# Palm-sized radio-controlled quadcopter

**Who and why**
- For a gadget brand that sells online to beginners of 14 and over, who want a small craft to fly indoors or in still air.
- It is an impulse buy: a cheap product, where cost matters more than anything but flying well.
- It has no camera and carries no payload.

**Volume**
- 200,000 a year.

**Size and mass**
- With propellers turning, it fits in a 70 mm square and is no more than 25 mm high.
- Flying mass: 15 g at most.

**Flight and power**
- Rating: 3.7 V, 4.4 W in hover, 0.08 h of flight per charge.
- Full again within 45 minutes.
- Control range of 50 m in the open.
- The pilot can tell nose from tail in the air.

**It must work with**
- Our 2.4 GHz hand controller.
- Our 5 V charging lead, with a 2.0 × 0.6 mm barrel plug.

**Parcels, crashes and returns**
- It still flies after a 1 m fall onto a hard floor.
- It takes off straight from the box after six months in a warehouse.
- Customers change a broken propeller without tools, and can see which one goes where.
- A blocked rotor is cut off within one second.

**Rules**
- The cell has a UN 38.3 report for parcel shipping, and can be reached only with a tool.
- The radio meets EN 300 328.
- Use and charging between 5 and 40 °C, in the dry.

**Making**
- Our plant and its suppliers cover machining, sheet-metal and wire work, plastic and rubber moulding, die casting, printing, circuit-board assembly, hand soldering and packing. Standard motors, cells and fasteners can be bought in.

# The design

## What the craft must lift and survive

The limit is 15 g. My mass estimate is 12 g, but adding up the pieces gives 13 g: motors 5.2, cell 3.1, board 1.5, two shells 2.7, the rest 0.6. I size for 13 g, so each rotor holds 3.3 g in hover.

A 1 m fall brings 0.013 × 9.81 × 1 = 0.13 J. If the craft stops within 2 mm, the mean force is 64 N, perhaps on one arm. That load, not lift, governs the structure.

## Design decisions

**1. Four 29.8 mm propellers on a 32 mm square.**
- They sweep 32 + 29.8 = 61.8 mm, with 2.2 mm between neighbouring discs.
- The 70 mm limit would allow 34 mm propellers on a 36 mm square. They would cut the ideal hover power by 12%.
- The board, 41.4 mm square overall, would then grow to 45.4 mm and take 20% more panel. On a cheap craft that decides it.

**2. Direct drive by 6 × 12 mm coreless motors.**
- In hover a rotor needs about 0.1 mN·m at 35,000 rpm. At 47,000 rpm it needs 0.2 mN·m. That is 1.0 W at the shaft, and the 3.4 Ω motor gives 3.7 × 0.6 − 0.6² × 3.4 = 1.0 W at its rated 0.6 A, so no gears are needed.
- Lift rises with speed squared: 3.3 × (47/35)² = 6 g per rotor, or 24 g for a 13 g craft. This is an estimate, still to be measured.
- Brushless motors would last longer, but each needs a three-phase driver. A brushed motor needs one transistor and a diode.
- Two bronze bushes, 7.4 mm apart between centres, carry each shaft.

**3. A 100 mAh lithium polymer cell.**
- Hover takes 1.2 A, so 0.1 / 1.2 = 0.083 h.
- Full throttle takes 2.5 A, against 3 A steady from the cell. Four rotors starting from rest on a full cell take 3.7 A, against 5 A for 10 s.
- The mass limit would allow a cell 2 g heavier. If the propellers gave only 4 g each, 16 g of lift over 15 g of craft would leave almost nothing for control. I keep the small cell.

**4. The circuit board is the frame.**
- A small board on a moulded X-frame would save laminate, but adds a structural piece and lengthens eight motor leads. An X-shaped board of 0.8 mm FR4 carries the motor leads' lands on its own arms.
- For a load at the motor, its weakest arm section is at the 3 mm screw hole, where 3.7 mm of width is left. Lift of 6 g at a 7.3 mm lever gives 0.43 N·mm / 0.40 mm³ = 1.1 MPa.
- In the fall, 64 N at the same lever gives about 1,200 MPa, which would break the bare board. The two shells must share the blow, so they clamp the board at each arm and join again at each tip.

**5. The canopy holds the motors.**
- The board's ring is only 0.8 mm deep and cannot keep a can upright. A collar in the canopy gives it a seat 2.8 mm deep.
- The bore is 6.04 mm, with three crush ribs on a 5.8 mm circle. The ribs yield, where a plain tight bore would strain the 0.6 mm collar wall.
- Lift pushes the can against the collar's 1 mm roof. A rest in the lower shell stands 0.15 mm below the motor and backs it in a crash.
- ABS gives a stiff, glossy cover. Walls are 1.1 mm.

**6. The lower shell takes the landings.**
- It is PP, which suits thin clips better than ABS, with 0.7 mm walls. Three posts and a round foot guard each motor.
- The cell box has a closed floor and closed sides. A 5.5 mm vent in the floor would let a fingertip press on the pouch, and windows in the sides would let a pin reach it and need slides in the mould.
- The cell box is 19.4 mm long inside at its floor, for a cell 18.5 mm long as taped. The sides lean outward, so at the height of the 0.8 mm leads about 1.7 mm is free beside the cell.

**7. Clips and screws together.**
- Four loops snap over lugs at the arm tips. Four 1.2 × 4 mm screws, one in each arm, let the cell out only with a tool.
- Clips alone would open by hand. Screws alone would leave the tips free to part.
- Each screw reaches 2.4 mm into a canopy spigot. The lower boss bears on the board round the spigot, which has 0.2 mm of end gap, so the screw clamps a solid stack.

**8. Propellers that pull off.**
- A 0.75 mm bore grips the 0.8 mm shaft. Held to ±0.03 mm, the widest bore still has 0.02 mm of interference.
- Clockwise propellers have a pip under each blade, and the two pods that take them have a pip below.

**9. Electronics against returns.**
- The slide switch works a transistor that cuts motors, lights and logic. To keep half of a full charge for six months, the remaining drain, with the cell's own loss, must stay under 50 mAh / 4,400 h = 11 µA.
- The charger on the board gives 0.2 A, so a fill takes about half an hour plus the taper. It runs only between 0 and 45 °C at the cell.
- A blocked motor makes no voltage of its own. In a short pause in the drive the controller reads what each motor makes, and stops all four when one stays below 0.4 V for 0.3 s. Throttle, cell voltage and a hot winding don't shift this.
- At 47,000 rpm a motor makes 3.7 − 0.6 × 3.4 = 1.66 V of its own. The rotors idle at 26,000 rpm, where each makes 26/47 × 1.66 = 0.92 V. There they lift 4 × 3.3 × (26/35)² = 7.3 g, and the craft stays on the floor.
- A current limit would not do. On a full cell an idling motor draws (4.2 − 0.92) / 4.2 = 78% of what a blocked one draws in each drive pulse. A winding 64 °C warmer has 25% more resistance, so a hot blocked motor draws only 1 / 1.25 = 80% of what a cold one does.
- Lights at the arm tips are blue in front and red behind.
- The aerial is a 31 mm wire, a quarter wave at 2.4 GHz, curled under the plastic canopy.

## Making 200,000 a year

- **Canopy:** injection moulded, parted at the rim. The windows open upward, so it needs no slides. Gates sit on the flanks of the tail lugs, off the gloss.
- **Lower shell:** injection moulded. The clip loops are open below and draw straight, and the closed cell box needs no slides.
- **Propellers:** PA6, injection moulded in two hands.
- **Board:** four layers, routed, machine placed and reflowed.
- **Cell pad:** adhesive foam, cut on a steel-rule die.
- **Bought:** motors in two directions of spin, protected cell, barrel socket, slide switch, screws.

## Leads, assembly and service

1. Reflow, program and test the board. Add socket, switch and aerial.
2. Stand the motors in a jig through the board's rings, like types on each diagonal. Solder their 0.5 mm leads to lands under the arms and glue each lead to its can.
3. With the switch off and the cell folded out over the tail, solder its leads. The two power lands are 15.6 mm apart, so solder cannot bridge them. Stick on the pad, then the cell.
4. Press the canopy onto the cans while the jig backs them.
5. Snap on the lower shell and drive the screws from below.
6. Press on the propellers, pips to pips. Calibrate, bind and hover once.

The customer replaces only propellers. Motors and cell are soldered, which saves plugs but makes a worn motor a workshop repair.

## Check against the brief

The model that follows still lacks two changes named below: hoops round the blades, and clips that bend more easily. They hold up the release.

- **70 mm square:** met without the hoops, 61.8 mm over the blades; to be measured again with them.
- **25 mm high:** met, 20.8 mm from feet to hub tops.
- **15 g:** met on paper without the hoops, at 12 to 13 g; to be weighed.
- **3.7 V, 4.4 W:** 3.7 × 1.2 = 4.4 W; to be tested.
- **0.08 h:** not shown. It is 0.083 h on paper, but 0.08 h needs 96 of the cell's 100 mAh; to be tested. If the cell gives less at 1.2 A, the hover current must come down.
- **45-minute charge, 50 m range, EN 300 328:** to be tested.
- **Nose and tail:** two colours of light; to be tested in daylight.
- **Controller:** 2.4 GHz radio fitted; binding to be tested.
- **Charging lead:** the plug fits, with a 2.05 mm socket bore and 0.6 mm pin. Its polarity is to be confirmed, because a diode blocks a reversed plug.
- **1 m fall:** to be tested, once the shells' share of the 64 N is worked out. The clips are a doubt too: their legs rise only 1.9 mm to the bar, which must bend out 0.55 mm. As a plain cantilever, a 0.75 mm leg would strain 1.5 × 0.75 × 0.55 / 1.9² = 17%, about twice what PP bears in a snap fit. The legs must be longer or the catch smaller.
- **Six months' storage:** to be tested against 11 µA.
- **Propeller change:** a plain push fit, with no fastener to undo; the pull-off force is to be tested by hand. The pips are only about 0.2 mm high, so the leaflet must show them.
- **Blocked rotor:** met on paper for one rotor, if the firmware, which is no part of this design, does as described. A blocked motor makes 0 V, under the limit of 0.4 V, and is cut off after 0.3 s; an idling one makes 0.92 V. The 0.3 s, the reading in the pause, starts from rest and false stops in flight are to be tested. Four blocked at 3.7 V draw 3.7 / (3.4 + 4 × 0.3) = 0.80 A each and pull the voltage behind the switch down to 0.80 × 3.4 = 2.7 V. That is under the logic's 2.8 V, so whether the controller runs on to stop them is to be tested too. If it doesn't, the firmware must cut the throttle as the voltage sags.
- **Cell behind a tool:** met. The cell box is closed all round, and opening it needs a screwdriver. How warm the cell runs without vents is to be tested.
- **UN 38.3:** to be confirmed by the cell's supplier.
- **5 to 40 °C:** to be tested. The charger stops at 45 °C at the cell, so in a 40 °C room the cell may warm by only 5 °C.
- **Low cost:** not costed.
- **200,000 a year:** not shown. The 12 leads alone make 2.4 million hand-soldered joints; their time and the mould cavities are to be worked out.

The blades have no guard. That saves mass and a piece, but leaves them open to fingers and furniture. They can cut a finger or hurt an eye, so safe blades are missed: each rotor needs a light hoop round its outer side, for which the 70 mm square leaves (70 − 61.8) / 2 = 4.1 mm. Hover power rises with mass to the power 1.5, so using up the 2 g left would cut the flight to 0.083 × (13 / 15)^1.5 = 0.067 h. The hoops' mass must therefore come off other pieces; whether they can spare it is still to be worked out, and so is how stiff a hoop must be to stay off the blades when it is hit.

design.py (build123d, millimetres) builds the pieces and their assembly, and ends with product, the parts list, where each made piece names the folder of its shop programs. Its other words: bodies: what moves as one, the first standing still; joins: how the copies of a body hold; joints: a tree, each at 0 in the pose drawn; holds_by: the pair that keeps a setting, or hand, or load; stops: copies that meet at the end of a range; cables: drawn only; order: each copy with the way it comes from, and how far; show: about six seconds of the product at work; yearly: how many are made in a year; spec: the ratings, loads, sizes and flows of such a product; drives: what moves each axis; balances: it walks, flies, swims or balances; tolerances: datums, sizes and fits that matter, by piece. Part 1 of 2:

FILE: design.py
"""Nano quadcopter: an X-shaped circuit board between two moulded shells, with four coreless motors.

The nose points to -x, the charge socket to +x. Along an arm, u runs outward and v across.
"""

import math
from functools import cache

from build123d import *


# ---- Layout; heights are above the floor
MOTOR_PITCH = 32
ARM = MOTOR_PITCH / math.sqrt(2)
FRONT_LEFT, REAR_LEFT, REAR_RIGHT, FRONT_RIGHT = ARMS = (225, 315, 45, 135)
CLOCKWISE, ANTICLOCKWISE = (FRONT_LEFT, REAR_RIGHT), (REAR_LEFT, FRONT_RIGHT)
BLADE_ANGLE = {FRONT_LEFT: 35, REAR_LEFT: -54, REAR_RIGHT: 50, FRONT_RIGHT: -29}
BOARD_Z, BOARD_T = 10.8, 0.8
SEAM_Z = BOARD_Z + BOARD_T
DRAFT = 1

# ---- Outline of the board and both rims: straight flanks, a hollow arc between two arms, a round pod at each tip
OUTLINE = (7.5, 34, 13, 15.5)  # where the flanks cross the centre line, their angle, arc at the sides, arc at nose and tail
POD_R, POD_BLEND = 4.6, 1.8

# ---- Frame board
RING_BORE = 6.3
RING_TIP, RING_TIP_R = 5, 4
SPIGOT_HOLE = 3
LEAD_PAD_U, LEAD_PAD_V = 18.3, 1.1  # two solder lands under each arm
CELL_PAD_X, CELL_PAD_Y, THERMISTOR_PAD_X = -3.6, 7.8, -1.1  # lands under the board: plus on the right, minus and thermistor on the left
AERIAL_PAD = (-3.7, 8)
LED_U = ARM + 3.95

# ---- Canopy
CANOPY_WALL = 1.1
LEDGE_Z, COLLAR_Z, CROWN_Z = 13.8, 16, 15.4
COLLAR_R, COLLAR_HOLE = 3.65, 3.5
COLLAR_BORE, COLLAR_GRIP_D, COLLAR_RIB_W, SEAT_L = 6.04, 5.8, 0.3, 2.8  # three crush ribs grip the 6 mm can
COLLAR_ROOF, COLLAR_SLOT_W = 1, 1.5
LEDGE_SLOT_W, LEDGE_SLOT_ARC, LEDGE_SLOT_Z = 0.45, 40, 13.5
RIDGE_Z, RIDGE_POD_R = 14.5, 4.55
RIDGE_OUTLINE, FLANK_LEAN = (5.1, 37, 9, 9), 40  # the most that a flank leans
ARM_ROOT_U, ARM_ROOT_Z, ARM_FLAT_U = 6, 14.65, 20
DECK_Z, DECK_DOME_R = 14.7, 75
DECK_FOOT_HALF = (4.5, 4.2)  # half length of a side wall and of an end wall at the seam
DECK_HALF, DECK_CORNER, DECK_WAIST = (3.4, 3.4), (9.6, 9.9), (9.35, 9.75)
CANOPY_EDGE_R, DECK_EDGE_R, INSIDE_R = 0.3, 0.7, 0.2
WINDOW_W, WINDOW_IN, WINDOW_ARCH, WINDOW_SILL_Z = 3, 8.6, 0.4, 12.9
WEDGE_ROWS = ((8.4, 1.6, 14.87), (9.4, 1.45, 14.8), (13, 0.85, 14))  # u, half width, height
RECESS_ROWS, RECESS_Z = ((14, 1), (17.1, 0.55)), 13.7  # u, half width
LUG_W, LUG_TIP, LUG_Z, LUG_LEAD_IN, LUG_RELIEF = 3.6, 5.75, 12.35, 0.3, 0.25
LUG_GUSSET_U, LUG_GUSSET_Z = 5.15, 13.5  # behind the loop, the lug thickens toward its root

# ---- Screws, from below through the board into the canopy
SCREW_U, SCREW_D, SCREW_L, SCREW_HEAD_D, SCREW_HEAD_H = 15.3, 1.2, 4, 2.3, 1
SCREW_SEAT_Z, PILOT_D, PILOT_END_Z, CLEARANCE_D, COUNTERBORE_D = 8.7, 0.95, 13.2, 1.4, 2.5
SPIGOT_D, SPIGOT_Z, UPPER_BOSS_D, LOWER_BOSS_D, BOSS_WEB = 2.75, BOARD_Z - 0.5, 3.5, 4.2, 1
SPIGOT_END_GAP = 0.2  # each spigot passes the board and stands free in a recess of the lower boss

# ---- Lower shell
SHELL_WALL = 0.7
CUP_Z = 6.4
SKIRT_ROWS = ((BOARD_Z, 0, POD_R), (9.4, 0.06, 4.52), (8.2, 0.32, 4.22), (7.15, 1, 3.75), (CUP_Z, 2.05, 3.4))  # z, inset, cup radius
SKIRT_ROOM_ROWS = ((BOARD_Z, 0.7, 3.9), (9.5, 0.76, 3.83), (8.5, 1, 3.55), (7.65, 1.5, 3.1), (7.1, 2.2, 2.7))
BELLY_Z, BELLY_CORNER_R, BELLY_EDGE_R = 0.6, 1.2, 0.6
# z, half length, half width at the corners, x and y of the two creases in each side, half width between them
BELLY_ROWS = ((BELLY_Z, 10.4, 9.25, 2.7, 9.45, 9.4), (9.6, 10.56, 9.45, 4.7, 10.85, 10.05))
BELLY_ROOM_Z = 9.4  # where the cell box opens into the arms
FLARE_Z, FLARE_TOP_Z, FLARE = 4.6, 7, 1.9  # the corners sweep out into the arms
FLOOR_MARK_U, FLOOR_MARK_D, FLOOR_MARK_DEPTH = 10.5, 1.8, 0.1  # two round marks in the floor
POST_W, POST_R, POST_TOP_Z, CAGE_BORE = 2.2, 4, 8.9, 6.2
POST_EDGE_R, POST_FLARE_Z, POST_FLARE = 0.4, 5.6, 3  # each post widens and rounds off into its cup
CAGE_Z, CAGE_FLOOR = 1.3, 0.9
FOOT_D, MOTOR_REST_D, MOTOR_REST_TAPER, MOTOR_REST_GAP = 1.9, 1.6, 25, 0.15
LOOP_W, LOOP_BAR, LOOP_T, LOOP_TIP, LOOP_R, LOOP_LEAN = 7.6, 1, 0.75, 5.2, 5.5, 10
# Bent 0.55 out over its lug, a loop's bar dips by 0.25 to 0.5; the play and the lug's relief give it 0.6 to spring in.
LOOP_PLAY = 0.35
LOOP_FOOT_Z, LOOP_FOOT_R, LOOP_CATCH_Z, LOOP_TOP_Z = 9, 1, LUG_Z + LOOP_PLAY, 13.5
LED_NOTCH_W, LED_NOTCH_Z, LED_NOTCH_R = 3.8, 9.5, 0.5
LEAD_GROOVE_R, LEAD_GROOVE_W, LEAD_GROOVE_FLARE = 3.95, 3.9, 6  # a funnel between the two inner posts
SIDE_GROOVE_R, SIDE_GROOVE_D, SIDE_LEAD_ANGLE = 3.8, 2.8, 82  # a round scoop, whose flanks lead the blue wire to its middle
SWITCH_SLOT_W, SWITCH_SLOT_Z = 3.6, 9.3

# ---- Propeller; z is measured from the plane of the blades
BLADE_Z = 18.55
HUB_D, HUB_TOP, HUB_FOOT, HUB_BAND = 3, 2.3, -3.05, 0.8
DIMPLE_D, DIMPLE_DEPTH = 0.9, 0.2
HUB_BORE, HUB_MOUTH = 0.75, 1.1
HUB_BORE_TOLERANCE = 0.03  # either way, so that the widest bore still grips
# A pip under each clockwise blade, and one under each pod that takes a clockwise propeller
PIP_D, PIP_H, BLADE_PIP_R, BLADE_PIP_Z, POD_PIP_R = 1, 0.2, 4, -0.25, 2.5
BLADE_EDGE, BLADE_CAMBER = 0.24, 0.035
# radius, chord, blade angle, thickness; the root swells to blend into the hub
BLADE_ROWS = ((0.6, 2.8, 23, 2), (1.4, 2.9, 23, 1.3), (2.2, 3.05, 22, 0.9), (3, 3.3, 21, 0.76), (4, 3.6, 20, 0.7), (6, 4.25, 18, 0.62), (8, 4.7, 16, 0.6),
              (10, 4.8, 15, 0.6), (11.8, 4.45, 14, 0.6), (13.2, 3.65, 14, 0.55), (14.1, 2.7, 14, 0.48), (14.6, 1.8, 14, 0.4), (14.9, 0.8, 14, 0.3))

# ---- Coreless motor 6 x 12; z is measured from the can's front face
MOTOR_Z = COLLAR_Z - COLLAR_ROOF
MOTOR_D, MOTOR_L, CAN_L, CAN_WALL = 6, 12, 11.6, 0.3
SHAFT_D, SHAFT_PROUD = 0.8, 4
SLEEVE_D, SLEEVE_L, BUSH_D, BUSH_L = 1.9, 8.4, 1.5, 1
MAGNET_D, MAGNET_L = 4.2, 7.2
WINDING_D, WINDING_BORE, COMMUTATOR_D = 5.1, 4.5, 1.3
CAP_T, CAP_FLANGE_D, CRIMP_ANGLE = 0.9, 5.7, 14
MOTOR_LEAD_D, MOTOR_LEAD_V = 0.5, 0.7

# ---- Cell 751517 and its pad. The pouch's 17 mm end in a flat seal; the protection circuit lies on that and adds 1.5.
CELL_L, CELL_W, CELL_T, CELL_EDGE_R = 17, 15, 7.5, 2
CELL_SEAL_L, CELL_SEAL_T, CELL_CIRCUIT_L, CELL_END_T = 2, 0.3, 1.5, 5.5
PACK_L = CELL_L + CELL_CIRCUIT_L  # the box is 19.4 long inside at its floor
CELL_TAPE_L, CELL_TAPE_T = 8.4, 0.12
CELL_Z = BELLY_Z + SHELL_WALL
CELL_LEAD_D, THERMISTOR_LEAD_D = 0.8, 0.5
# The pad covers the flat top of the pouch, and no part of the board stands over it. Drawn free; the cell squeezes it to 2
PAD_X, PAD_L, PAD_W, PAD_T, PAD_R = -1.4, 13, 11, 3, 1

# ---- Charge socket for a 2.0 x 0.6 barrel plug, and slide switch
SOCKET_X, SOCKET_L, SOCKET_W, SOCKET_H = 9.9, 4.4, 3.6, 2.3  # its body under the canopy
SOCKET_AXIS, SOCKET_NOSE_D, SOCKET_NOSE_X, SOCKET_BORE, SOCKET_PIN = 1.3, 3.4, 12.1, 2.05, 0.6
SOCKET_RIM_W, SOCKET_RIM_H, SOCKET_RIM_T = 4, 3.2, 0.5
SOCKET_HEADROOM = 0.15  # the canopy is relieved over the whole body
SWITCH_X, SWITCH_L, SWITCH_W, SWITCH_H = 8.4, 6.7, 2.6, 1.4
SWITCH_PEG_D, SWITCH_PEG_PITCH, SWITCH_TRAVEL, LEVER_W, LEVER_T, LEVER_L = 0.9, 3, 1.5, 1.3, 0.8, 2

BASE = (Align.CENTER, Align.CENTER, Align.MIN)
HANG = (Align.CENTER, Align.CENTER, Align.MAX)


def slope(degrees):
    return math.tan(math.radians(degrees))


def on_arm(arm, u, v=0, z=0):
    """The place u along an arm and v to its left, with x pointing outward."""
    return Rot(0, 0, arm) * Pos(u, v, z)


def at_arms(u, z=0, arms=ARMS):
    return Locations(*[on_arm(arm, u, 0, z) for arm in arms])


def post(d, z0, z1, draft=DRAFT):
    """A round post or core pin on the z axis: d across at z0, and narrower toward z1 by its draft."""
    with BuildPart() as pin:
        with BuildSketch(Plane.XZ):
            Polygon((0, z0), (d / 2, z0), (d / 2 - abs(z1 - z0) * slope(draft), z1), (0, z1), align=None)
        revolve(axis=Axis.Z)
    return pin.part


def block(x0, x1, width, z0, z1, draft=DRAFT):
    """A block along x: width across at z0, and narrower toward z1 by its draft."""
    end = width / 2 - abs(z1 - z0) * slope(draft)
    with BuildPart() as bar:
        with BuildSketch(Plane.YZ.offset(x0)):
            Polygon((-width / 2, z0), (width / 2, z0), (end, z1), (-end, z1), align=None)
        extrude(amount=x1 - x0, dir=(1, 0, 0))
    return bar.part


def crush_rib(grip_d, bore, width, z0, z1):
    """A rib on the +x wall of a bore. It rises from the wall at z0 over a short ramp, and yields where the wall would crack or creep."""
    ramp = 2.5 * (bore - grip_d)
    with BuildPart() as rib:
        with BuildSketch(Plane.XZ):
            Polygon((bore / 2 + 0.1, z0), (bore / 2, z0), (grip_d / 2, z0 + ramp), (grip_d / 2, z1), (bore / 2 + 0.1, z1), align=None)
        extrude(amount=width / 2, both=True)
    return rib.part


def boss_web(z0, z1):
    """It ties a screw boss to both walls of its arm."""
    with BuildPart() as web:
        with Locations(Rot(0, 0, 90)):
            add(block(-POD_R, POD_R, BOSS_WEB, z0, z1))
    return web.part


def hollow_side(outline, end, inset=0):
    """Centre and radius of the arc between two arms, on the +y axis; end is 0 for a side and 1 for nose or tail."""
    crossing, angle, radius = outline[0], outline[1], outline[2 + end]
    return crossing + radius / math.cos(math.radians(angle)), radius + inset


def turned(point, degrees):
    return Vector(point).rotate(Axis.Z, degrees)


@cache
def star(outline=OUTLINE, inset=0, pod_r=POD_R):
    """The X-shaped outline with its four pods."""
    along, out, pod = turned((1, 0), outline[1]), turned((0, 1), outline[1]), Vector(MOTOR_PITCH / 2, MOTOR_PITCH / 2)
    with BuildSketch() as shape:
        with BuildLine():
            necks = []
            for quarter in range(4):
                centre, radius = hollow_side(outline, quarter % 2, inset)
                root = Vector(0, centre) - out * radius
                offset = (root - pod).dot(out) + POD_BLEND
                blend = pod + out * offset - along * math.sqrt((pod_r + POD_BLEND) ** 2 - offset**2)
                half = [pod + (blend - pod).normalized() * pod_r, blend - out * POD_BLEND, root]
                a, b, c, waist, d, e, f = [turned(p, 90 * quarter) for p in (*half, (0, centre - radius), *[(-p.X, p.Y) for p in half[::-1]])]
                RadiusArc(a, b, POD_BLEND)
                Line(b, c)
                ThreePointArc(c, waist, d)
                Line(d, e)
                RadiusArc(e, f, POD_BLEND)
                necks.append((a, f))
            for quarter in range(4):
                ThreePointArc(necks[quarter - 1][1], turned((ARM + pod_r, 0), 45 + 90 * quarter), necks[quarter][0])
        make_face()
    return shape.sketch.face()


# ---------------------------------------------------------------- frame board
@cache
def board_outline():
    with BuildSketch() as shape:
        add(star())
        with Locations(*[on_arm(arm, ARM + RING_TIP - RING_TIP_R) * Rot(0, 0, 180) for arm in ARMS]):
            Circle(RING_TIP_R)
        fillet([v for v in shape.vertices() if Vector(v).length > ARM], POD_BLEND)
    return shape.sketch.face()


def make_frame_board():
    with BuildPart() as board:
        with BuildSketch():
            add(board_outline())
            with at_arms(ARM):
                Circle(RING_BORE / 2, mode=Mode.SUBTRACT)
            with at_arms(SCREW_U):
                Circle(SPIGOT_HOLE / 2, mode=Mode.SUBTRACT)
            with Locations((SWITCH_X, 0)), GridLocations(0, SWITCH_PEG_PITCH, 1, 2):
                Circle(SWITCH_PEG_D / 2, mode=Mode.SUBTRACT)
        extrude(amount=BOARD_T)
    return board.part


# ---------------------------------------------------------------- canopy
def deck_section(z, inset):
    """The eight-sided middle of the canopy at height z: four hollow walls, and a straight one at the root of each arm."""
    share = (z - SEAM_Z) / (DECK_Z - SEAM_Z)
    with BuildSketch(Plane.XY.offset(z)) as shape:
        with BuildLine():
            corners = []
            for quarter in range(4):
                end = quarter % 2
                centre, radius = hollow_side(OUTLINE, end)
                foot = (DECK_FOOT_HALF[end], centre - math.sqrt(radius**2 - DECK_FOOT_HALF[end] ** 2), centre - radius)
                x, y, waist = [low + share * (high - low) for low, high in zip(foot, (DECK_HALF[end], DECK_CORNER[end], DECK_WAIST[end]))]
                x, y, waist = x - 0.3 * inset, y - 1.1 * inset, waist - inset
                a, b, c = [turned(p, 90 * quarter) for p in ((x, y), (0, waist), (-x, y))]
                ThreePointArc(a, b, c)
                corners.append((a, c))
            for quarter in range(4):
                Line(corners[quarter - 1][1], corners[quarter][0])
        make_face()
    return shape.sketch.face()


def deck(inset=0):
    """The middle of the canopy under its low dome; with an inset, the room in it."""
    with BuildPart() as middle:
        loft([deck_section(SEAM_Z, inset), deck_section(CROWN_Z + 0.1, inset)], ruled=True)
        with Locations((0, 0, CROWN_Z - DECK_DOME_R)):
            Sphere(DECK_DOME_R - inset, rotation=(90, 0, 0), mode=Mode.INTERSECT)
        fillet([e for e in middle.edges() if e.center().Z > SEAM_Z + 0.1], INSIDE_R if inset else DECK_EDGE_R)
    return middle.part


def canopy_arms(inset=0):
    """The four arms with their pods: leaning flanks, and a back that falls from the deck to the ledge."""
    flank = inset / math.cos(math.radians(FLANK_LEAN))
    with BuildPart() as arms:
        loft([Pos(0, 0, SEAM_Z) * star(OUTLINE, flank, POD_R - inset), Pos(0, 0, RIDGE_Z) * star(RIDGE_OUTLINE, flank, RIDGE_POD_R - inset)], ruled=True)
        with BuildSketch(Plane.XZ):
            with BuildLine():
                flat, root = (ARM_FLAT_U, LEDGE_Z - inset), (ARM_ROOT_U, min(ARM_ROOT_Z, RIDGE_Z - 0.05) - inset)
                TangentArc(flat, root, tangent=(-1, 0))
                Polyline(root, (0, root[1]), (0, BOARD_Z), (2 * ARM, BOARD_Z), (2 * ARM, flat[1]), flat)
            make_face()
        revolve(axis=Axis.Z, mode=Mode.INTERSECT)
        flanks = [f for f in arms.faces() if f.bounding_box().size.Z > 1.2]
        fillet([e for f in flanks for e in f.edges() if e.bounding_box().min.Z > LEDGE_Z - inset - 0.1], INSIDE_R if inset else CANOPY_EDGE_R)
    return arms.part


def wedge():
    """The rib that runs down from the deck onto an arm."""
    with BuildPart() as rib:
        for u, half, z in WEDGE_ROWS:
            with BuildSketch(Plane.YZ.offset(u)) as section:
                Polygon((-half - 0.25, LEDGE_Z - 0.1), (half + 0.25, LEDGE_Z - 0.1), (half, z), (-half, z), align=None)
                fillet(section.vertices().group_by(Axis.Y)[-1], 0.2)
        loft(ruled=True)
    return rib.part


def clip_arc(tip):
    """Radius about the centre of the clip's arc at which it lies tip from the motor's axis."""
    return LOOP_R + tip - LOOP_TIP


CLIP_CENTRE = Pos(LOOP_TIP - LOOP_R, 0, 0)


def lug():
    """The catch at the tip of a pod, with a 45 degree lead-in below, and a relief and a gusset above."""
    tip, lead_in, relief = clip_arc(LUG_TIP), LUG_LEAD_IN, LUG_RELIEF
    with BuildPart() as catch:
        with BuildSketch(Plane.XZ):
            root = clip_arc(POD_R - 0.5)
            Polygon((root, SEAM_Z), (tip - lead_in, SEAM_Z), (tip, SEAM_Z + lead_in), (tip, LUG_Z - relief), (tip - relief, LUG_Z),
                    (clip_arc(LUG_GUSSET_U), LUG_Z), (root, LUG_GUSSET_Z), align=None)
        revolve(axis=Axis.Z)
        add(block(0, 2 * LOOP_R, LUG_W, SEAM_Z, LUG_GUSSET_Z, 0), mode=Mode.INTERSECT)
    return CLIP_CENTRE * catch.part


def collar():
    with BuildPart() as cap:
        add(post(2 * COLLAR_R + 0.05, LEDGE_Z - CANOPY_WALL - 0.1, COLLAR_Z, 1.5))
        fillet(cap.edges().group_by(Axis.Z)[-1], CANOPY_EDGE_R)
    return cap.part


def ledge_slot():
    """The curved slot between the collar and the tip of a pod."""
    outer, floor = COLLAR_R + LEDGE_SLOT_W, LEDGE_SLOT_Z
    with BuildPart() as slot:
        with BuildSketch(Plane.XZ.rotated((0, 0, -LEDGE_SLOT_ARC / 2))):
            Polygon((outer - 0.2, floor), (outer, floor), (outer + 0.02, LEDGE_Z + 0.1), (COLLAR_R - 0.03, LEDGE_Z + 0.1), align=None)
        revolve(axis=Axis.Z, revolution_arc=LEDGE_SLOT_ARC)
    return slot.part


def deck_window():
    """The window in the +x wall of the deck; its inner edge is arched."""
    half = WINDOW_W / 2 - 0.03
    with BuildPart() as window:
        with BuildSketch(Plane.XY.offset(WINDOW_SILL_Z)):
            with BuildLine():
                Polyline((WINDOW_IN, half), (WINDOW_IN + 3, half), (WINDOW_IN + 3, -half), (WINDOW_IN, -half))
                ThreePointArc((WINDOW_IN, -half), (WINDOW_IN - WINDOW_ARCH, 0), (WINDOW_IN, half))
            make_face()
        extrude(amount=CROWN_Z - WINDOW_SILL_Z, dir=(0, 0, 1), taper=-3)
    return window.part


@cache
def canopy_skin():
    with BuildPart() as skin:
        add(canopy_arms())
        add(deck())
        with at_arms(0):
            add(wedge())
        with at_arms(ARM):
            add(ledge_slot(), mode=Mode.SUBTRACT)
            add(collar())
            add(lug())
        with BuildSketch(Plane.XY.offset(RECESS_Z)):
            (u0, v0), (u1, v1) = RECESS_ROWS
            with at_arms(0):
                Polygon((u0, -v0), (u1, -v1), (u1, v1), (u0, v0), align=None)
        extrude(amount=1, mode=Mode.SUBTRACT)
        with PolarLocations(0, 3, 90, 270):  # a window in the nose and in each side
            add(deck_window(), mode=Mode.SUBTRACT)
    return skin.part


def upper_boss():
    """A screw boss that bears on the board and goes on through it as a spigot."""
    with BuildPart() as boss:
        add(post(UPPER_BOSS_D, LEDGE_Z - 0.3, SEAM_Z))
        add(post(SPIGOT_D, SEAM_Z, SPIGOT_Z, 0))
        chamfer(boss.edges().group_by(Axis.Z)[0], 0.15)
    return boss.part


def collar_slots():
    """The slot in each side of a collar. Its core comes up from below, and shuts on three flats just outside the collar."""
    half, reach, bevel = COLLAR_SLOT_W / 2, COLLAR_R + 0.04, 0.07
    with BuildPart() as slots:
        with BuildSketch(Plane.XY.offset(SEAM_Z)):
            end = [(half, reach - bevel), (half / 3, reach), (-half / 3, reach), (-half, reach - bevel)]
            Polygon(*end, *[(-x, -y) for x, y in end], align=None)
        extrude(amount=MOTOR_Z - SEAM_Z, dir=(0, 0, 1), taper=0.6)
    return slots.part


def motor_seat():
    """The ribbed bore that the can is pressed into, with its lead-in, and the hole for the propeller's hub."""
    r = COLLAR_BORE / 2
    with BuildPart() as seat:
        with BuildSketch(Plane.XZ):
            Polygon((0, SEAM_Z), (r + 0.3, SEAM_Z), (r, MOTOR_Z - SEAT_L), (r, MOTOR_Z), (COLLAR_HOLE / 2 + 0.03, MOTOR_Z), (COLLAR_HOLE / 2, COLLAR_Z), (0, COLLAR_Z), align=None)
        revolve(axis=Axis.Z)
        with PolarLocations(0, 3):
            add(crush_rib(COLLAR_GRIP_D, COLLAR_BORE, COLLAR_RIB_W, MOTOR_Z - SEAT_L, MOTOR_Z), mode=Mode.SUBTRACT)
        add(collar_slots())
    return seat.part


@cache
def canopy_room():
    """All that is hollow under the canopy."""
    with BuildPart() as room:
        add(canopy_arms(CANOPY_WALL))
        add(deck(CANOPY_WALL))
        with at_arms(SCREW_U):
            add(upper_boss(), mode=Mode.SUBTRACT)
            add(boss_web(LEDGE_Z - 0.3, SEAM_Z), mode=Mode.SUBTRACT)
            add(post(PILOT_D, SPIGOT_Z, PILOT_END_Z, 0))
            add(post(SCREW_D + 0.1, SPIGOT_Z, SPIGOT_Z + 0.2, 45))
        with at_arms(ARM):
            add(motor_seat())
        add(block(SOCKET_X - SOCKET_L - 0.3, SOCKET_X + 1.5, SOCKET_RIM_W + 0.3, SEAM_Z, SEAM_Z + SOCKET_H + SOCKET_HEADROOM))
        add(block(SOCKET_X - 0.1, SOCKET_X + 1.5, SOCKET_RIM_W + 0.3, SEAM_Z, CROWN_Z))
    return room.part


def make_canopy():
    with BuildPart() as canopy:
        add(canopy_skin())
        with at_arms(SCREW_U):
            add(upper_boss())
        add(canopy_room(), mode=Mode.SUBTRACT)
    return canopy.part


# ---------------------------------------------------------------- lower shell
def skirt(rows):
    """The round-bottomed arms and cups under the board."""
    with BuildPart() as arms:
        loft([Pos(0, 0, z) * star(OUTLINE, inset, cup) for z, inset, cup in rows])
    return arms.part


def belly_section(z, inset=0, flare=0):
    (z0, *low), (z1, *high) = BELLY_ROWS
    end, y, crease_x, crease_y, waist = [a + (b - a) * (z - z0) / (z1 - z0) for a, b in zip(low, high)]
    end, crease_y, waist = end - inset, crease_y - inset, waist - inset
    x, y, r = end + 0.05 + flare, y - inset + flare, BELLY_CORNER_R - inset
    with BuildSketch(Plane.XY.offset(z)) as shape:
        with BuildLine():
            for s in (1, -1):
                ThreePointArc((s * crease_x, s * crease_y), (0, s * waist), (-s * crease_x, s * crease_y))
                for t in (1, -1):
                    side, corner = (t * (x - r), s * (y + (crease_y - y) * r / (x - crease_x))), (t * x, s * (y - r))
                    Line((t * crease_x, s * crease_y), side)
                    RadiusArc(side, corner, s * t * r * 1.05)
                ThreePointArc((s * x, y - r), (s * end, 0), (s * x, r - y))
        make_face()
    return shape.sketch.face()


def belly():
    """The cell box, whose corners sweep out into the arms."""
    shares = [k / 4 for k in range(5)]
    with BuildPart() as box:
        loft([belly_section(BELLY_Z), belly_section(FLARE_Z)], ruled=True)
        fillet(box.edges().group_by(Axis.Z)[0], BELLY_EDGE_R)
        loft([belly_section(FLARE_Z + (FLARE_TOP_Z - FLARE_Z) * k, 0, FLARE * k**2.5) for k in shares])
        loft([belly_section(z, 0, FLARE) for z in (FLARE_TOP_Z, BELLY_ROWS[1][0])], ruled=True)
    return box.part


def belly_room():
    with BuildPart() as room:
        loft([belly_section(z, SHELL_WALL) for z in (BELLY_Z + SHELL_WALL, BELLY_ROOM_Z)], ruled=True)
        fillet(room.edges().group_by(Axis.Z)[0], 0.25)
    return room.part


def cage_section(z, flare=0):
    grow = (z - CAGE_Z) * slope(DRAFT)
    with BuildSketch(Plane.XY.offset(z)) as shape:
        with PolarLocations(0, 3):
            Rectangle(POST_R + 1, POST_W + grow + flare, align=(Align.MIN, Align.CENTER))
        Circle(POST_R + grow, mode=Mode.INTERSECT)
        fillet(shape.vertices().filter_by(lambda v: abs(v.Y) > 0.01 and math.hypot(v.X, v.Y) > 1), POST_EDGE_R + flare / 3)
    return shape.sketch.face()


def cage():
    """Three posts round the motor, joined under it, on a round foot."""
    with BuildPart() as legs:
        loft([cage_section(CAGE_Z), cage_section(POST_FLARE_Z)], ruled=True)
        fillet(legs.edges().group_by(Axis.Z)[0], 0.3)
        loft([cage_section(POST_FLARE_Z + (POST_TOP_Z - POST_FLARE_Z) * k, POST_FLARE * k**2) for k in (0, 0.25, 0.5, 0.75, 1)])
        add(post(FOOT_D, CAGE_Z + 0.3, 0))
        fillet(legs.edges().group_by(Axis.Z)[0], 0.4)
    return legs.part


def loop_radius(z):
    return LOOP_R + (z - LOOP_CATCH_Z) * slope(LOOP_LEAN)


def loop_outline():
    """The clip's outline seen from the tip of the arm, drawn out along it."""
    half = LOOP_W / 2
    low, high = half - (BOARD_Z - LOOP_FOOT_Z + 1) * slope(DRAFT), half - (LOOP_TOP_Z - BOARD_Z) * slope(DRAFT)
    with BuildPart() as prism:
        with BuildSketch(Plane.YZ) as shape:
            Polygon((-low, LOOP_FOOT_Z - 1), (low, LOOP_FOOT_Z - 1), (half, BOARD_Z), (high, LOOP_TOP_Z), (-high, LOOP_TOP_Z), (-half, BOARD_Z), align=None)
            fillet(shape.vertices().group_by(Axis.Y)[-1], LOOP_BAR)
        extrude(amount=2 * LOOP_R, dir=(1, 0, 0))
    return prism.part


def loop_blank():
    """The clip before its window is cut: a curved wall that leans outward, on a bracket from the cup."""
    top, root = LOOP_TOP_Z + 0.01, clip_arc(POD_R - 1)
    with BuildPart() as wall:
        with BuildSketch(Plane.XZ) as shape:
            Polygon((root, LOOP_FOOT_Z - 0.5), (loop_radius(LOOP_FOOT_Z) + LOOP_T, LOOP_FOOT_Z), (loop_radius(top) + LOOP_T, top),
                    (loop_radius(top), top), (loop_radius(BOARD_Z), BOARD_Z), (root, BOARD_Z), align=None)
            fillet([v for v in shape.vertices() if abs(v.Y - LOOP_FOOT_Z) < 0.01], LOOP_FOOT_R)
            fillet(shape.vertices().group_by(Axis.Y)[-1], 0.28)
        revolve(axis=Axis.Z)
        add(loop_outline(), mode=Mode.INTERSECT)
    return CLIP_CENTRE * wall.part


def loop():
    with BuildPart() as clip:
        add(loop_blank())
        add(block(0, 2 * LOOP_R, LOOP_W - 2 * LOOP_BAR + 0.1, LOOP_FOOT_Z - 1, LOOP_CATCH_Z), mode=Mode.SUBTRACT)
    return clip.part


@cache
def shell_skin():
    with BuildPart() as skin:
        add(skirt(SKIRT_ROWS))
        add(belly())
        with at_arms(ARM):
            add(cage())
            add(loop())
        with at_arms(ARM + POD_PIP_R, arms=CLOCKWISE):
            add(post(PIP_D, CAGE_Z, CAGE_Z - PIP_H, 20))
        with at_arms(FLOOR_MARK_U, arms=CLOCKWISE):
            add(post(FLOOR_MARK_D, BELLY_Z, BELLY_Z + FLOOR_MARK_DEPTH, 20), mode=Mode.SUBTRACT)
        with at_arms(SCREW_U):
            add(post(LOWER_BOSS_D, CUP_Z + 1.6, CUP_Z + 0.2, 3))
            add(post(COUNTERBORE_D + 0.15, CUP_Z - 1.5, SCREW_SEAT_Z), mode=Mode.SUBTRACT)
            add(post(CLEARANCE_D, SCREW_SEAT_Z, BOARD_Z, 0), mode=Mode.SUBTRACT)
    return skin.part


def led_notch():
    """The round-cornered notch in the rim at the tip of a pod."""
    half, depth = LED_NOTCH_W / 2, BOARD_Z - LED_NOTCH_Z
    with BuildPart() as notch:
        with BuildSketch(Plane.YZ) as shape:
            Polygon((-half, BOARD_Z), (depth * slope(10) - half, LED_NOTCH_Z), (half - depth * slope(10), LED_NOTCH_Z), (half, BOARD_Z), align=None)
            fillet(shape.vertices().group_by(Axis.Y)[0], LED_NOTCH_R)
        extrude(amount=POD_R + 0.05, dir=(1, 0, 0))
    return notch.part


def cage_room():
    """The motor's room in a cup and its cage, with a groove for the leads and a rest for the end cap, whose cone pushes a stray lead aside."""
    floor = CAGE_Z + CAGE_FLOOR
    with BuildPart() as room:
        add(post(CAGE_BORE + 0.15, BOARD_Z, floor, 0.5))
        add(post(MOTOR_REST_D, floor, MOTOR_Z - MOTOR_L - MOTOR_REST_GAP, MOTOR_REST_TAPER), mode=Mode.SUBTRACT)
        add(block(-LEAD_GROOVE_R, 0, LEAD_GROOVE_W, BOARD_Z, CUP_Z - 0.2, LEAD_GROOVE_FLARE))
        add(led_notch())
    return room.part


@cache
def shell_room():
    """All that is hollow in the lower shell."""
    with BuildPart() as room:
        add(skirt(SKIRT_ROOM_ROWS))
        add(belly_room())
        with at_arms(SCREW_U):  # each boss bears on the board round the canopy's spigot, so that the screw clamps a solid stack
            add(post(LOWER_BOSS_D, CUP_Z, BOARD_Z), mode=Mode.SUBTRACT)
            add(boss_web(CUP_Z, BOARD_Z - 0.3), mode=Mode.SUBTRACT)
            add(post(SPIGOT_HOLE, BOARD_Z, SPIGOT_Z - SPIGOT_END_GAP))
        with at_arms(ARM):
            add(cage_room())
        with at_arms(ARM, arms=CLOCKWISE), PolarLocations(SIDE_GROOVE_R - SIDE_GROOVE_D / 2, 1, SIDE_LEAD_ANGLE):  # the blue lead climbs beside a post
            add(post(SIDE_GROOVE_D, BOARD_Z, CUP_Z - 0.2))
        add(block(SWITCH_X, SWITCH_X + 3, SWITCH_SLOT_W, BOARD_Z, SWITCH_SLOT_Z, 3))
    return room.part


def make_lower_shell():
    with BuildPart() as shell:
        add(shell_skin())
        add(shell_room(), mode=Mode.SUBTRACT)
    return shell.part


# ---------------------------------------------------------------- propellers
def blade_section(radius, chord, angle, thickness):
    """A cambered section with a blunt edge; the leading edge, at +y, stands higher."""
    y, z = chord / 2 * math.cos(math.radians(angle)), chord / 2 * math.sin(math.radians(angle))
    edge, camber = BLADE_EDGE / 2, BLADE_CAMBER * chord
    with BuildSketch(Plane.YZ.offset(radius)) as shape:
        with BuildLine():
            Spline((-y, -z + edge), (0, camber + thickness / 2), (y, z + edge))
            Line((y, z + edge), (y, z - edge))
            Spline((y, z - edge), (0, camber - thickness / 2), (-y, -z - edge))
            Line((-y, -z - edge), (-y, -z + edge))
        make_face()
    return shape.sketch.face()


def blade():
    with BuildPart() as wing:
        loft([blade_section(*row) for row in BLADE_ROWS])
    return wing.part


def make_propeller_ccw():
    r, shaft_end = HUB_D / 2, MOTOR_Z + SHAFT_PROUD - BLADE_Z
    with BuildPart() as propeller:
        with BuildSketch(Plane.YZ):
            with BuildLine():
                Polyline((0, HUB_TOP), (0, HUB_FOOT), (r - 0.03, HUB_FOOT), (r, -HUB_BAND), (r, HUB_BAND))
                TangentArc((r, HUB_BAND), (0, HUB_TOP), tangent=(0, 1))
            make_face()
        revolve(axis=Axis.Z)
        with PolarLocations(0, 2):
            add(blade())
        with BuildSketch(Plane.YZ):  # a blind bore with a lead-in; it stops on the shaft's end, 0.5 above the can
            bore = HUB_BORE / 2
            Polygon((0, HUB_FOOT), (HUB_MOUTH / 2, HUB_FOOT), (bore, HUB_FOOT + 0.3), (bore, shaft_end), (0, shaft_end), align=None)
        revolve(axis=Axis.Z, mode=Mode.SUBTRACT)
        add(post(DIMPLE_D, HUB_TOP, HUB_TOP - DIMPLE_DEPTH, 10), mode=Mode.SUBTRACT)
    return propeller.part


def make_propeller_cw():
    with BuildPart() as propeller:
        add(make_propeller_ccw())
        mirror(about=Plane.XZ, mode=Mode.REPLACE)
        with PolarLocations(BLADE_PIP_R, 2):
            add(post(PIP_D, 0.05, BLADE_PIP_Z - PIP_H, 20))
    return propeller.part


# ---------------------------------------------------------------- cell pad
def make_cell_pad():
    with BuildPart() as pad:
        with BuildSketch():
            RectangleRounded(PAD_L, PAD_W, PAD_R)
        extrude(amount=PAD_T)
    return pad.part


# ---------------------------------------------------------------- bought: coreless motor
def tube(outer, bore, top, length):
    with BuildPart() as ring:
        with BuildSketch(Plane.XY.offset(top)):
            Circle(outer / 2)
            Circle(bore / 2, mode=Mode.SUBTRACT)
        extrude(amount=-length)
    return ring.part


def make_motor_can():
    with BuildPart() as can:
        Cylinder(MOTOR_D / 2, CAN_L, align=HANG)
        fillet(can.edges().group_by(Axis.Z)[-1], 0.3)
        add(tube(MOTOR_D - 2 * CAN_WALL, SLEEVE_D, -CAN_WALL, CAN_L), mode=Mode.SUBTRACT)
        with Locations((0, 0, -SLEEVE_L)):
            Cylinder(SLEEVE_D / 2, CAN_L, align=HANG, mode=Mode.SUBTRACT)
        Cylinder(BUSH_D / 2, CAN_L, align=HANG, mode=Mode.SUBTRACT)
        with Locations(Pos(0, 0, -CAN_L) * Rot(0, 0, CRIMP_ANGLE)):  # two crimp notches in the rim
            Cylinder(0.5, MOTOR_D + 1, rotation=(90, 0, 0), mode=Mode.SUBTRACT)
    return can.part


def make_motor_magnet():
    return tube(MAGNET_D, SLEEVE_D, MAGNET_L - SLEEVE_L, MAGNET_L)


def make_motor_bush():
    return tube(BUSH_D, SHAFT_D + 0.04, 0, BUSH_L)


def make_motor_end_cap():
    inside = CAP_T - MOTOR_L
    with BuildPart() as cap:
        with Locations((0, 0, -MOTOR_L)):
            Cylinder(MOTOR_D / 2 - CAN_WALL, CAP_T, align=BASE)
            Cylinder(CAP_FLANGE_D / 2, MOTOR_L - CAN_L, align=BASE)
        chamfer(cap.edges().group_by(Axis.Z)[0], 0.25)
        with Locations((0, 0, inside)), PolarLocations(0, 2), Locations((1.8, COMMUTATOR_D / 2 + 0.4)):  # brush posts
            Box(0.7, 0.6, 1, align=BASE)
    return cap.part


def make_motor_brush():
    with BuildPart() as brush:
        with Locations((-0.5, COMMUTATOR_D / 2, CAP_T - MOTOR_L + 0.4)):
            Box(2.65, 0.1, 0.5, align=Align.MIN)
    return brush.part


def make_motor_shaft():
    with BuildPart() as shaft:
        with Locations((0, 0, SHAFT_PROUD)):
            Cylinder(SHAFT_D / 2, SHAFT_PROUD + MOTOR_L - CAP_T - 0.03, align=HANG)
        chamfer(shaft.edges().filter_by(GeomType.CIRCLE), 0.1)
    return shaft.part


def make_motor_winding():
    """The bell-shaped coil, its carrier disc and the commutator."""
    with BuildPart() as winding:
        add(tube(WINDING_D, WINDING_BORE, -0.7, SLEEVE_L + 0.3))
        add(tube(WINDING_D, SHAFT_D, -SLEEVE_L - 0.4, 0.6))
        add(tube(COMMUTATOR_D, SHAFT_D, -SLEEVE_L - 0.05, 2.4))
    return winding.part


# ---------------------------------------------------------------- bought: cell, socket, switch, screw
def pouch_section(x, inset=0, thickness=CELL_T):
    with BuildSketch(Plane.YZ.offset(x)) as shape:
        with Locations((0, thickness / 2)):
            RectangleRounded(CELL_W - 2 * inset, thickness - 2 * inset, CELL_EDGE_R - inset)
    return shape.sketch.face()


CELL_BACK = -PACK_L / 2
CELL_SHOULDER, TAPE_EDGE = CELL_BACK + CELL_L - CELL_SEAL_L, PACK_L / 2 - CELL_TAPE_L


def make_cell():
    with BuildPart() as cell:
        extrude(pouch_section(CELL_BACK), TAPE_EDGE - CELL_BACK)
        fillet(cell.faces().sort_by(Axis.X)[0].edges(), 0.8)
        extrude(pouch_section(TAPE_EDGE, CELL_TAPE_T), CELL_SHOULDER - TAPE_EDGE)
        add(block(CELL_SHOULDER, CELL_BACK + CELL_L, CELL_W - 1, CELL_EDGE_R, CELL_EDGE_R + CELL_SEAL_T, 0))
    return cell.part


def make_cell_tape():
    """The taped end, which holds the tabs, the protection circuit and the thermistor, and falls away under the switch."""
    with BuildPart() as tape:
        loft([pouch_section(TAPE_EDGE), pouch_section(CELL_SHOULDER), pouch_section(PACK_L / 2, 0, CELL_END_T)], ruled=True)
        fillet(tape.faces().sort_by(Axis.X)[-1].edges(), 0.8)
        add(make_cell(), mode=Mode.SUBTRACT)
    return tape.part


def socket_barrel(d, x0, x1):
    with BuildPart() as barrel:
        with BuildSketch(Plane.YZ.offset(x0)):
            with Locations((0, SOCKET_AXIS)):
                Circle(d / 2)
        extrude(amount=x1 - x0)
    return barrel.part


def make_charge_socket():
    back, front = SOCKET_X - SOCKET_L, SOCKET_X + SOCKET_RIM_T
    with BuildPart() as socket:
        add(socket_barrel(SOCKET_NOSE_D, front, SOCKET_NOSE_X))
        fillet(socket.faces().sort_by(Axis.X)[-1].edges(), 0.3)
        add(block(front, front + 0.65, 2 * SOCKET_W, -1, 0, 0), mode=Mode.SUBTRACT)
        add(block(back, SOCKET_X, SOCKET_W, 0, SOCKET_H, 0))
        add(block(SOCKET_X, front, SOCKET_W - 0.4, 0, SOCKET_H + 0.3, 0))
        add(socket_barrel(SOCKET_BORE, SOCKET_X - 2.4, SOCKET_NOSE_X), mode=Mode.SUBTRACT)
    return socket.part


def make_socket_shield():
    with BuildPart() as shield:
        add(block(SOCKET_X, SOCKET_X + SOCKET_RIM_T, SOCKET_RIM_W, 0, SOCKET_RIM_H, 0))
        fillet(shield.edges().filter_by(Axis.X).group_by(Axis.Z)[-1], 0.4)
        add(make_charge_socket(), mode=Mode.SUBTRACT)
        add(socket_barrel(SOCKET_BORE, SOCKET_X, SOCKET_NOSE_X), mode=Mode.SUBTRACT)
    return shield.part


def make_socket_pin():
    return socket_barrel(SOCKET_PIN, SOCKET_X - 2.4, SOCKET_NOSE_X - 0.6)


def make_switch_body():
    """It hangs under the board: z = 0 is the board's underside."""
    with BuildPart() as body:
        Box(SWITCH_W, SWITCH_L, SWITCH_H, align=HANG)
        with GridLocations(0, SWITCH_PEG_PITCH, 1, 2):
            Cylinder(SWITCH_PEG_D / 2 - 0.08, 0.5, align=BASE)
        with Locations((0, 0, -SWITCH_H / 2)):
            Box(SWITCH_W - 1, 2 * LEVER_W + SWITCH_TRAVEL, LEVER_T + 0.1, mode=Mode.SUBTRACT)
            Box(SWITCH_W, LEVER_W + SWITCH_TRAVEL + 0.1, LEVER_T + 0.1, align=(Align.MIN, Align.CENTER, Align.CENTER), mode=Mode.SUBTRACT)
    return body.part


def make_switch_lever():
    with BuildPart() as lever:
        with Locations((0, 0, -SWITCH_H / 2)):
            Box(SWITCH_W - 1.1, 2 * LEVER_W, LEVER_T)
            Box(SWITCH_W / 2 + LEVER_L, LEVER_W, LEVER_T, align=(Align.MIN, Align.CENTER, Align.CENTER))
        fillet(lever.edges().filter_by(Axis.Z).group_by(Axis.X)[-1], 0.3)
    return lever.part


def make_screw():
    """TAPPING 1.2x4, pan head with a cross recess."""
    with BuildPart() as screw:
        Cylinder(SCREW_HEAD_D / 2, SCREW_HEAD_H, align=BASE)
        fillet(screw.edges().group_by(Axis.Z)[-1], 0.4)
        Cylinder(SCREW_D / 2, SCREW_L, align=HANG)
        chamfer(screw.edges().group_by(Axis.Z)[0], 0.45)
        with Locations((0, 0, SCREW_HEAD_H)), PolarLocations(0, 2, 0, 180):
            Box(1.3, 0.3, 0.6, align=HANG, mode=Mode.SUBTRACT)
    return screw.part


# ---------------------------------------------------------------- assembly
def motor_place(arm):
    return on_arm(arm, ARM, 0, MOTOR_Z)


def propeller_place(arm):
    return on_arm(arm, ARM, 0, BLADE_Z) * Rot(0, 0, BLADE_ANGLE[arm] - arm)

if __name__ == "__main__":
    can, magnet, bush, end_cap, brush = make_motor_can(), make_motor_magnet(), make_motor_bush(), make_motor_end_cap(), make_motor_brush()
    shaft, winding, screw = make_motor_shaft(), make_motor_winding(), make_screw()
    propeller_cw, propeller_ccw = make_propeller_cw(), make_propeller_ccw()
    assembly = Compound(children=[
        Location() * make_canopy(),  # Canopy-1
        Location((0, 0, BOARD_Z)) * make_frame_board(),  # Frame board-1
        Location() * make_lower_shell(),  # Lower shell-1
        *[propeller_place(arm) * propeller_cw for arm in CLOCKWISE],  # Propeller CW
        *[propeller_place(arm) * propeller_ccw for arm in ANTICLOCKWISE],  # Propeller CCW
        *[motor_place(arm) * can for arm in CLOCKWISE],  # Motor can CW
        *[motor_place(arm) * magnet for arm in CLOCKWISE],  # Motor magnet CW
        *[motor_place(arm) * Pos(0, 0, z) * bush for arm in CLOCKWISE for z in (0, BUSH_L - SLEEVE_L)],  # Motor bush CW
        *[motor_place(arm) * end_cap for arm in CLOCKWISE],  # Motor end cap CW
        *[motor_place(arm) * Rot(0, 0, turn) * brush for arm in CLOCKWISE for turn in (0, 180)],  # Motor brush CW
        *[motor_place(arm) * shaft for arm in CLOCKWISE],  # Motor shaft CW
        *[motor_place(arm) * winding for arm in CLOCKWISE],  # Motor winding CW
        *[motor_place(arm) * can for arm in ANTICLOCKWISE],  # Motor can CCW
        *[motor_place(arm) * magnet for arm in ANTICLOCKWISE],  # Motor magnet CCW
        *[motor_place(arm) * Pos(0, 0, z) * bush for arm in ANTICLOCKWISE for z in (0, BUSH_L - SLEEVE_L)],  # Motor bush CCW
        *[motor_place(arm) * end_cap for arm in ANTICLOCKWISE],  # Motor end cap CCW
        *[motor_place(arm) * Rot(0, 0, turn) * brush for arm in ANTICLOCKWISE for turn in (0, 180)],  # Motor brush CCW
        *[motor_place(arm) * shaft for arm in ANTICLOCKWISE],  # Motor shaft CCW
        *[motor_place(arm) * winding for arm in ANTICLOCKWISE],  # Motor winding CCW
        Location((0, 0, CELL_Z)) * make_cell(),  # Cell-1
        Location((0, 0, CELL_Z)) * make_cell_tape(),  # Cell tape-1
        Location((PAD_X, 0, BOARD_Z - PAD_T)) * make_cell_pad(),  # Cell pad-1
        Location((0, 0, SEAM_Z)) * make_charge_socket(),  # Charge socket-1
        Location((0, 0, SEAM_Z)) * make_socket_shield(),  # Socket shield-1
        Location((0, 0, SEAM_Z)) * make_socket_pin(),  # Socket pin-1
        Location((SWITCH_X, 0, BOARD_Z)) * make_switch_body(),  # Switch body-1
        Location((SWITCH_X, SWITCH_TRAVEL / 2, BOARD_Z)) * make_switch_lever(),  # Switch lever-1
        *[on_arm(arm, SCREW_U, 0, SCREW_SEAT_Z) * Rot(180, 0, 0) * screw for arm in ARMS],  # Screw
    ])

MOTOR = "brushed coreless motor 0612, 6 x 12 with crimped end cap, shaft 0.8, 3.7 V 0.6 A, 47000 rpm"
# With the first lead on plus, each type turns its own way, seen on the shaft's end.
MOTORS = {"CW": f"{MOTOR}, clockwise type, red and blue leads", "CCW": f"{MOTOR}, anticlockwise type, white and black leads"}
MOTOR_PARTS = {  # material, finish, grams
    "can": ("steel, nickel plated", "nickel", 0.6),
    "magnet": ("NdFeB", "nickel", 0.44),
    "bush": ("sintered bronze", "bronze", 0.008),
    "end cap": ("PA6", "#e6e0cf plastic", 0.03),
    "brush": ("phosphor bronze", "brass", 0.001),
    "shaft": ("stainless steel", "steel", 0.06),
    "winding": ("copper", "copper", 0.15),
}
CELL = ("lithium polymer pouch cell 751517, 3.7 V, 100 mAh, 30C steady, 50C for 10 s, 2C charge, "
        "with protection circuit (4.3 V, 2.5 V, 5 A), 10k thermistor and three leads, 18.5 long as taped")
SOCKET = "charge socket for a 2.0 x 0.6 barrel plug, surface mount, 5 V 0.5 A"
SWITCH = "slide switch SPDT PCM12, 6.7 x 2.6, 1.5 mm travel, right angle, 6 V 0.3 A"

ROTORS = ("front left rotor", "rear left rotor", "rear right rotor", "front right rotor")
HANDS = [("CW", CLOCKWISE.index(arm) + 1) if arm in CLOCKWISE else ("CCW", ANTICLOCKWISE.index(arm) + 1) for arm in ARMS]
DRIVES = [(arm, rotor, hand, n) for arm, rotor, (hand, n) in zip(ARMS, ROTORS, HANDS)]
UP, DOWN = [0, 0, 1], [0, 0, -1]


def motor_parts(hand, n):
    return [f"Motor {part} {hand}-{k}" for part in MOTOR_PARTS for k in ((2 * n - 1, 2 * n) if part in ("bush", "brush") else (n,))]


def cable(d, colour, way, place=Location()):
    """way: points, each with the direction in which the cable passes it."""
    turn = Location((0, 0, 0), place.orientation)
    return {"d": d, "finish": f"{colour} pvc",
            "through": [["frame", list((place * Pos(at)).position), list((turn * Pos(Vector(heading).normalized())).position)] for at, heading in way]}


def under_cap(angle, aside):
    """A motor lead leaves the end cap and bends up round the can's rim, on the side that angle points to."""
    radius, start, cap = 1.55, 0.8 if aside else 1, MOTOR_Z - MOTOR_L
    lift = radius * math.sin(math.radians(45))
    way = [((start + lift + radius * math.sin(a), aside, cap + lift - radius * math.cos(a)), (math.cos(a), 0, math.sin(a)))
           for a in map(math.radians, (-45, 0, 45, 90))]
    return [(turned(at, angle), turned(heading, angle)) for at, heading in way]


def inner_lead(side):
    """It climbs between the two inner posts and lies down on its land under the arm."""
    v, land = MOTOR_LEAD_V * side, (LEAD_PAD_U - ARM - 0.4, LEAD_PAD_V * side, BOARD_Z - MOTOR_LEAD_D / 2)
    return under_cap(180, -v) + [((-3.35, v, CUP_Z + 1), UP), ((-3.35, v + 0.1 * side, 8.9), (0, 0.1 * side, 1)), (land, (-1, 0.15 * side, 0.2))]


def side_lead():
    """It climbs beside a post, and goes round the can inside the cup."""
    way = [(SIDE_LEAD_ANGLE, 3.35, CUP_Z + 0.2, UP), (SIDE_LEAD_ANGLE, 3.35, 8, UP), (113, 3.42, 9.65, (0, 1, 0.1)), (140, 3.5, 9.8, (0.2, 1, 0.15))]
    return (under_cap(SIDE_LEAD_ANGLE, 0) + [(turned((r, 0, z), angle), turned(heading, angle)) for angle, r, z, heading in way]
            + [((LEAD_PAD_U - ARM, LEAD_PAD_V, BOARD_Z - MOTOR_LEAD_D / 2), (-0.8, -0.4, 0.4))])


def motor_leads(arm):
    plus, minus, way = ("red", "#1c3f7a", side_lead()) if arm in CLOCKWISE else ("white", "black", inner_lead(1))
    return [cable(MOTOR_LEAD_D, plus, inner_lead(-1), on_arm(arm, ARM)), cable(MOTOR_LEAD_D, minus, way, on_arm(arm, ARM))]


def cell_leads():
    """They run forward beside the cell from its taped end, so that it can lie folded out over the tail, 13 mm from the iron."""
    ahead, x = (-1, 0, 0), PACK_L / 2 - 0.8

    def power(side):
        return [((x, 6 * side, 6.8), (-0.5, side, 0.6)), ((4, 8.5 * side, 7.8), ahead), ((-0.3, 8.5 * side, 7.8), ahead),
                ((CELL_PAD_X, CELL_PAD_Y * side, BOARD_Z - CELL_LEAD_D / 2), (-0.5, -0.15 * side, 1))]

    thermistor = [((x, -4, 7.1), (-0.6, -0.6, 0.8)), ((4.5, -6.6, 9), ahead), ((1.5, -6.9, 9), (-1, -0.2, 0)),
                  ((THERMISTOR_PAD_X, -CELL_PAD_Y, BOARD_Z - THERMISTOR_LEAD_D / 2), (-0.7, -0.3, 1))]
    return [cable(CELL_LEAD_D, "red", power(1)), cable(CELL_LEAD_D, "black", power(-1)), cable(THERMISTOR_LEAD_D, "yellow", thermistor)]


def aerial():
    """A quarter wave of wire, 31 mm, curled under the deck."""
    radius, z = 4.6, 13.4
    curl = [(turned((radius, 0, z), angle), turned((0, -1, 0), angle)) for angle in (50, -10, -70, -130, -190, -240)]
    return cable(0.4, "white", [((*AERIAL_PAD, SEAM_Z), (0.7, -0.5, 0.7)), *curl])


def flight(*legs):
    angles, steps = [0] * 4, []
    for seconds, turns in legs:
        angles = [angle + 360 * more for angle, more in zip(angles, turns)]
        steps.append({"move": dict(zip(ROTORS, angles)), "seconds": seconds, "steady": True})
    return steps


product = {
    "name": "Nano quadcopter",
    "yearly": 200000,
    "pieces": {
        "Canopy": {"folder": "canopy", "material": "ABS", "finish": "#a81c14 plastic"},
        "Lower shell": {"folder": "lower_shell", "material": "PP", "finish": "white plastic"},
        "Propeller CW": {"folder": "propeller_cw", "material": "PA6", "finish": "white plastic"},
        "Propeller CCW": {"folder": "propeller_ccw", "material": "PA6", "finish": "white plastic"},
        "Frame board": {"folder": "frame_board", "material": "FR4", "finish": "#262e38 plastic"},
        "Cell pad": {"folder": "cell_pad", "material": "foam", "finish": "black foam"},
        **{f"Motor {part} {hand}": {"bought": motor, "material": material, "finish": finish, "grams": grams}
           for hand, motor in MOTORS.items() for part, (material, finish, grams) in MOTOR_PARTS.items()},
        "Cell": {"bought": CELL, "material": "foil pouch, lithium polymer", "finish": "silver foil", "grams": 2.75},
        "Cell tape": {"bought": CELL, "material": "circuit board under polyimide tape", "finish": "#c9a20e plastic", "grams": 0.35},
        "Charge socket": {"bought": SOCKET, "material": "PA6", "finish": "black plastic", "grams": 0.05},
        "Socket shield": {"bought": SOCKET, "material": "brass, nickel plated", "finish": "nickel", "grams": 0.02},
        "Socket pin": {"bought": SOCKET, "material": "brass", "finish": "brass", "grams": 0.01},
        "Switch body": {"bought": SWITCH, "material": "zinc steel", "finish": "zinc steel", "grams": 0.07},
        "Switch lever": {"bought": SWITCH, "material": "pom", "finish": "black plastic", "grams": 0.01},
        "Screw": {"bought": "TAPPING 1.2x4"},
    },
    "bodies": {
        "frame": ["Frame board-1", "Canopy-1", "Lower shell-1"],
        **{rotor: [f"{piece} {hand}-{n}" for piece in ("Propeller", "Motor shaft", "Motor winding")] for _, rotor, hand, n in DRIVES},
        "switch lever": ["Switch lever-1"],
    },
    "joins": [
        ["Lower shell-1", "Canopy-1", "snap"],
        *[[f"Motor can {hand}-{n}", "Canopy-1", "press"] for hand, n in HANDS],
        *[[f"Propeller {hand}-{n}", f"Motor shaft {hand}-{n}", "press"] for hand, n in HANDS],
        ["Charge socket-1", "Frame board-1", "solder"],
        ["Switch body-1", "Frame board-1", "solder"],
        # The pad is adhesive on both faces.
        ["Cell pad-1", "Frame board-1", "glue"],
        ["Cell-1", "Cell pad-1", "glue"],
    ],
    "joints": [
        *[{"name": rotor, "type": "hinge", "on": "frame", "moves": rotor, "at": list(motor_place(arm).position), "axis": DOWN if arm in CLOCKWISE else UP}
          for arm, rotor, *_ in DRIVES],
        {"name": "power", "type": "slide", "on": "frame", "moves": "switch lever", "at": [SWITCH_X, 0, BOARD_Z - SWITCH_H / 2], "axis": [0, -1, 0],
         "range": [0, SWITCH_TRAVEL], "holds_by": ["Switch lever-1", "Switch body-1"]},
    ],
    "stops": [{"joint": "power", "at": end, "between": ["Switch lever-1", "Switch body-1"]} for end in (0, SWITCH_TRAVEL)],
    # Direct drive. A rotor hovers its 3.3 g at about 35,000 rpm and 0.1 mN m; at 47,000 rpm it takes 0.2 mN m and 0.6 A, and lifts about 6 g.
    # Its peak is at rest on a full cell: 4.2 V drive 0.9 A through each 3.4 ohm winding, with 0.3 ohm in the cell and the switches that the four share.
    # Each motor is driven one way only, and the joint's axis points so that this way is positive.
    "drives": [{"joint": rotor, "by": [f"Motor can {hand}-{n}", f"Motor shaft {hand}-{n}"], "rated": 0.0001, "peak": 0.0003, "speed": 47000 * 6, "brake": False}
               for _, rotor, hand, n in DRIVES],
    "balances": True,
    # Rails
    #   VBAT  3.7 V from the cell (3 A steady, 5 A for 10 s) by the red and black leads to BT1, and through the 4 A fuse F1, which is there for shorts.
    #         The craft takes 1.2 A in hover, 2.5 A at full throttle and 3.7 A at the peak. The cell's own circuit cuts off when flat, overfull or over 5 A.
    #   VUSB  5 V, 0.2 A, from the socket J1 through the diode D9, which blocks a reversed plug, to the charger U5, which bears 30 V and shuts off over 6.6 V.
    #         U5 fills the cell to 4.2 V in about half an hour, only between 0 and 45 C at the cell's thermistor (yellow lead to BT1.3), and has a timer.
    #         U1 sees a live plug through R20 and R22, and then holds the motors off and sleeps, so that the charge ends with the switch on too.
    #   VSW   VBAT behind the transistor Q5 (35 A), which the slide switch SW1 works: off cuts motors, lights and logic.
    #   +2V8  from VSW by the regulator U4 (250 mA), 40 mA for the microcontroller U1, the gyro and accelerometer U2 (I2C) and the radio U3 (SPI).
    # Loads
    #   Motors 1 to 4, 0.6 A each and 0.9 A at the peak: two leads to M1 to M4, low-side transistors Q1 to Q4 (5.7 A) with freewheel diodes D1 to D4,
    #   pulsed by U1. In a short pause in the drive U1 reads the voltage that each motor makes of its own: VSW less the voltage at its transistor,
    #   both through dividers.
    #   It stops all four when one stays below 0.4 V for 0.3 s: a blocked rotor. Rotors idle at 26,000 rpm, where each motor makes 0.92 V.
    #   LEDs D5 to D8 at the ring tips, 5 mA each, by tracks to U1. The aerial goes to TP5. There are no brakes or encoders.
    # U1 is loaded through TP1 to TP4; its flight firmware and the hand controller are no part of this design
    "cables": [*[lead for arm in ARMS for lead in motor_leads(arm)], *cell_leads(), aerial()],
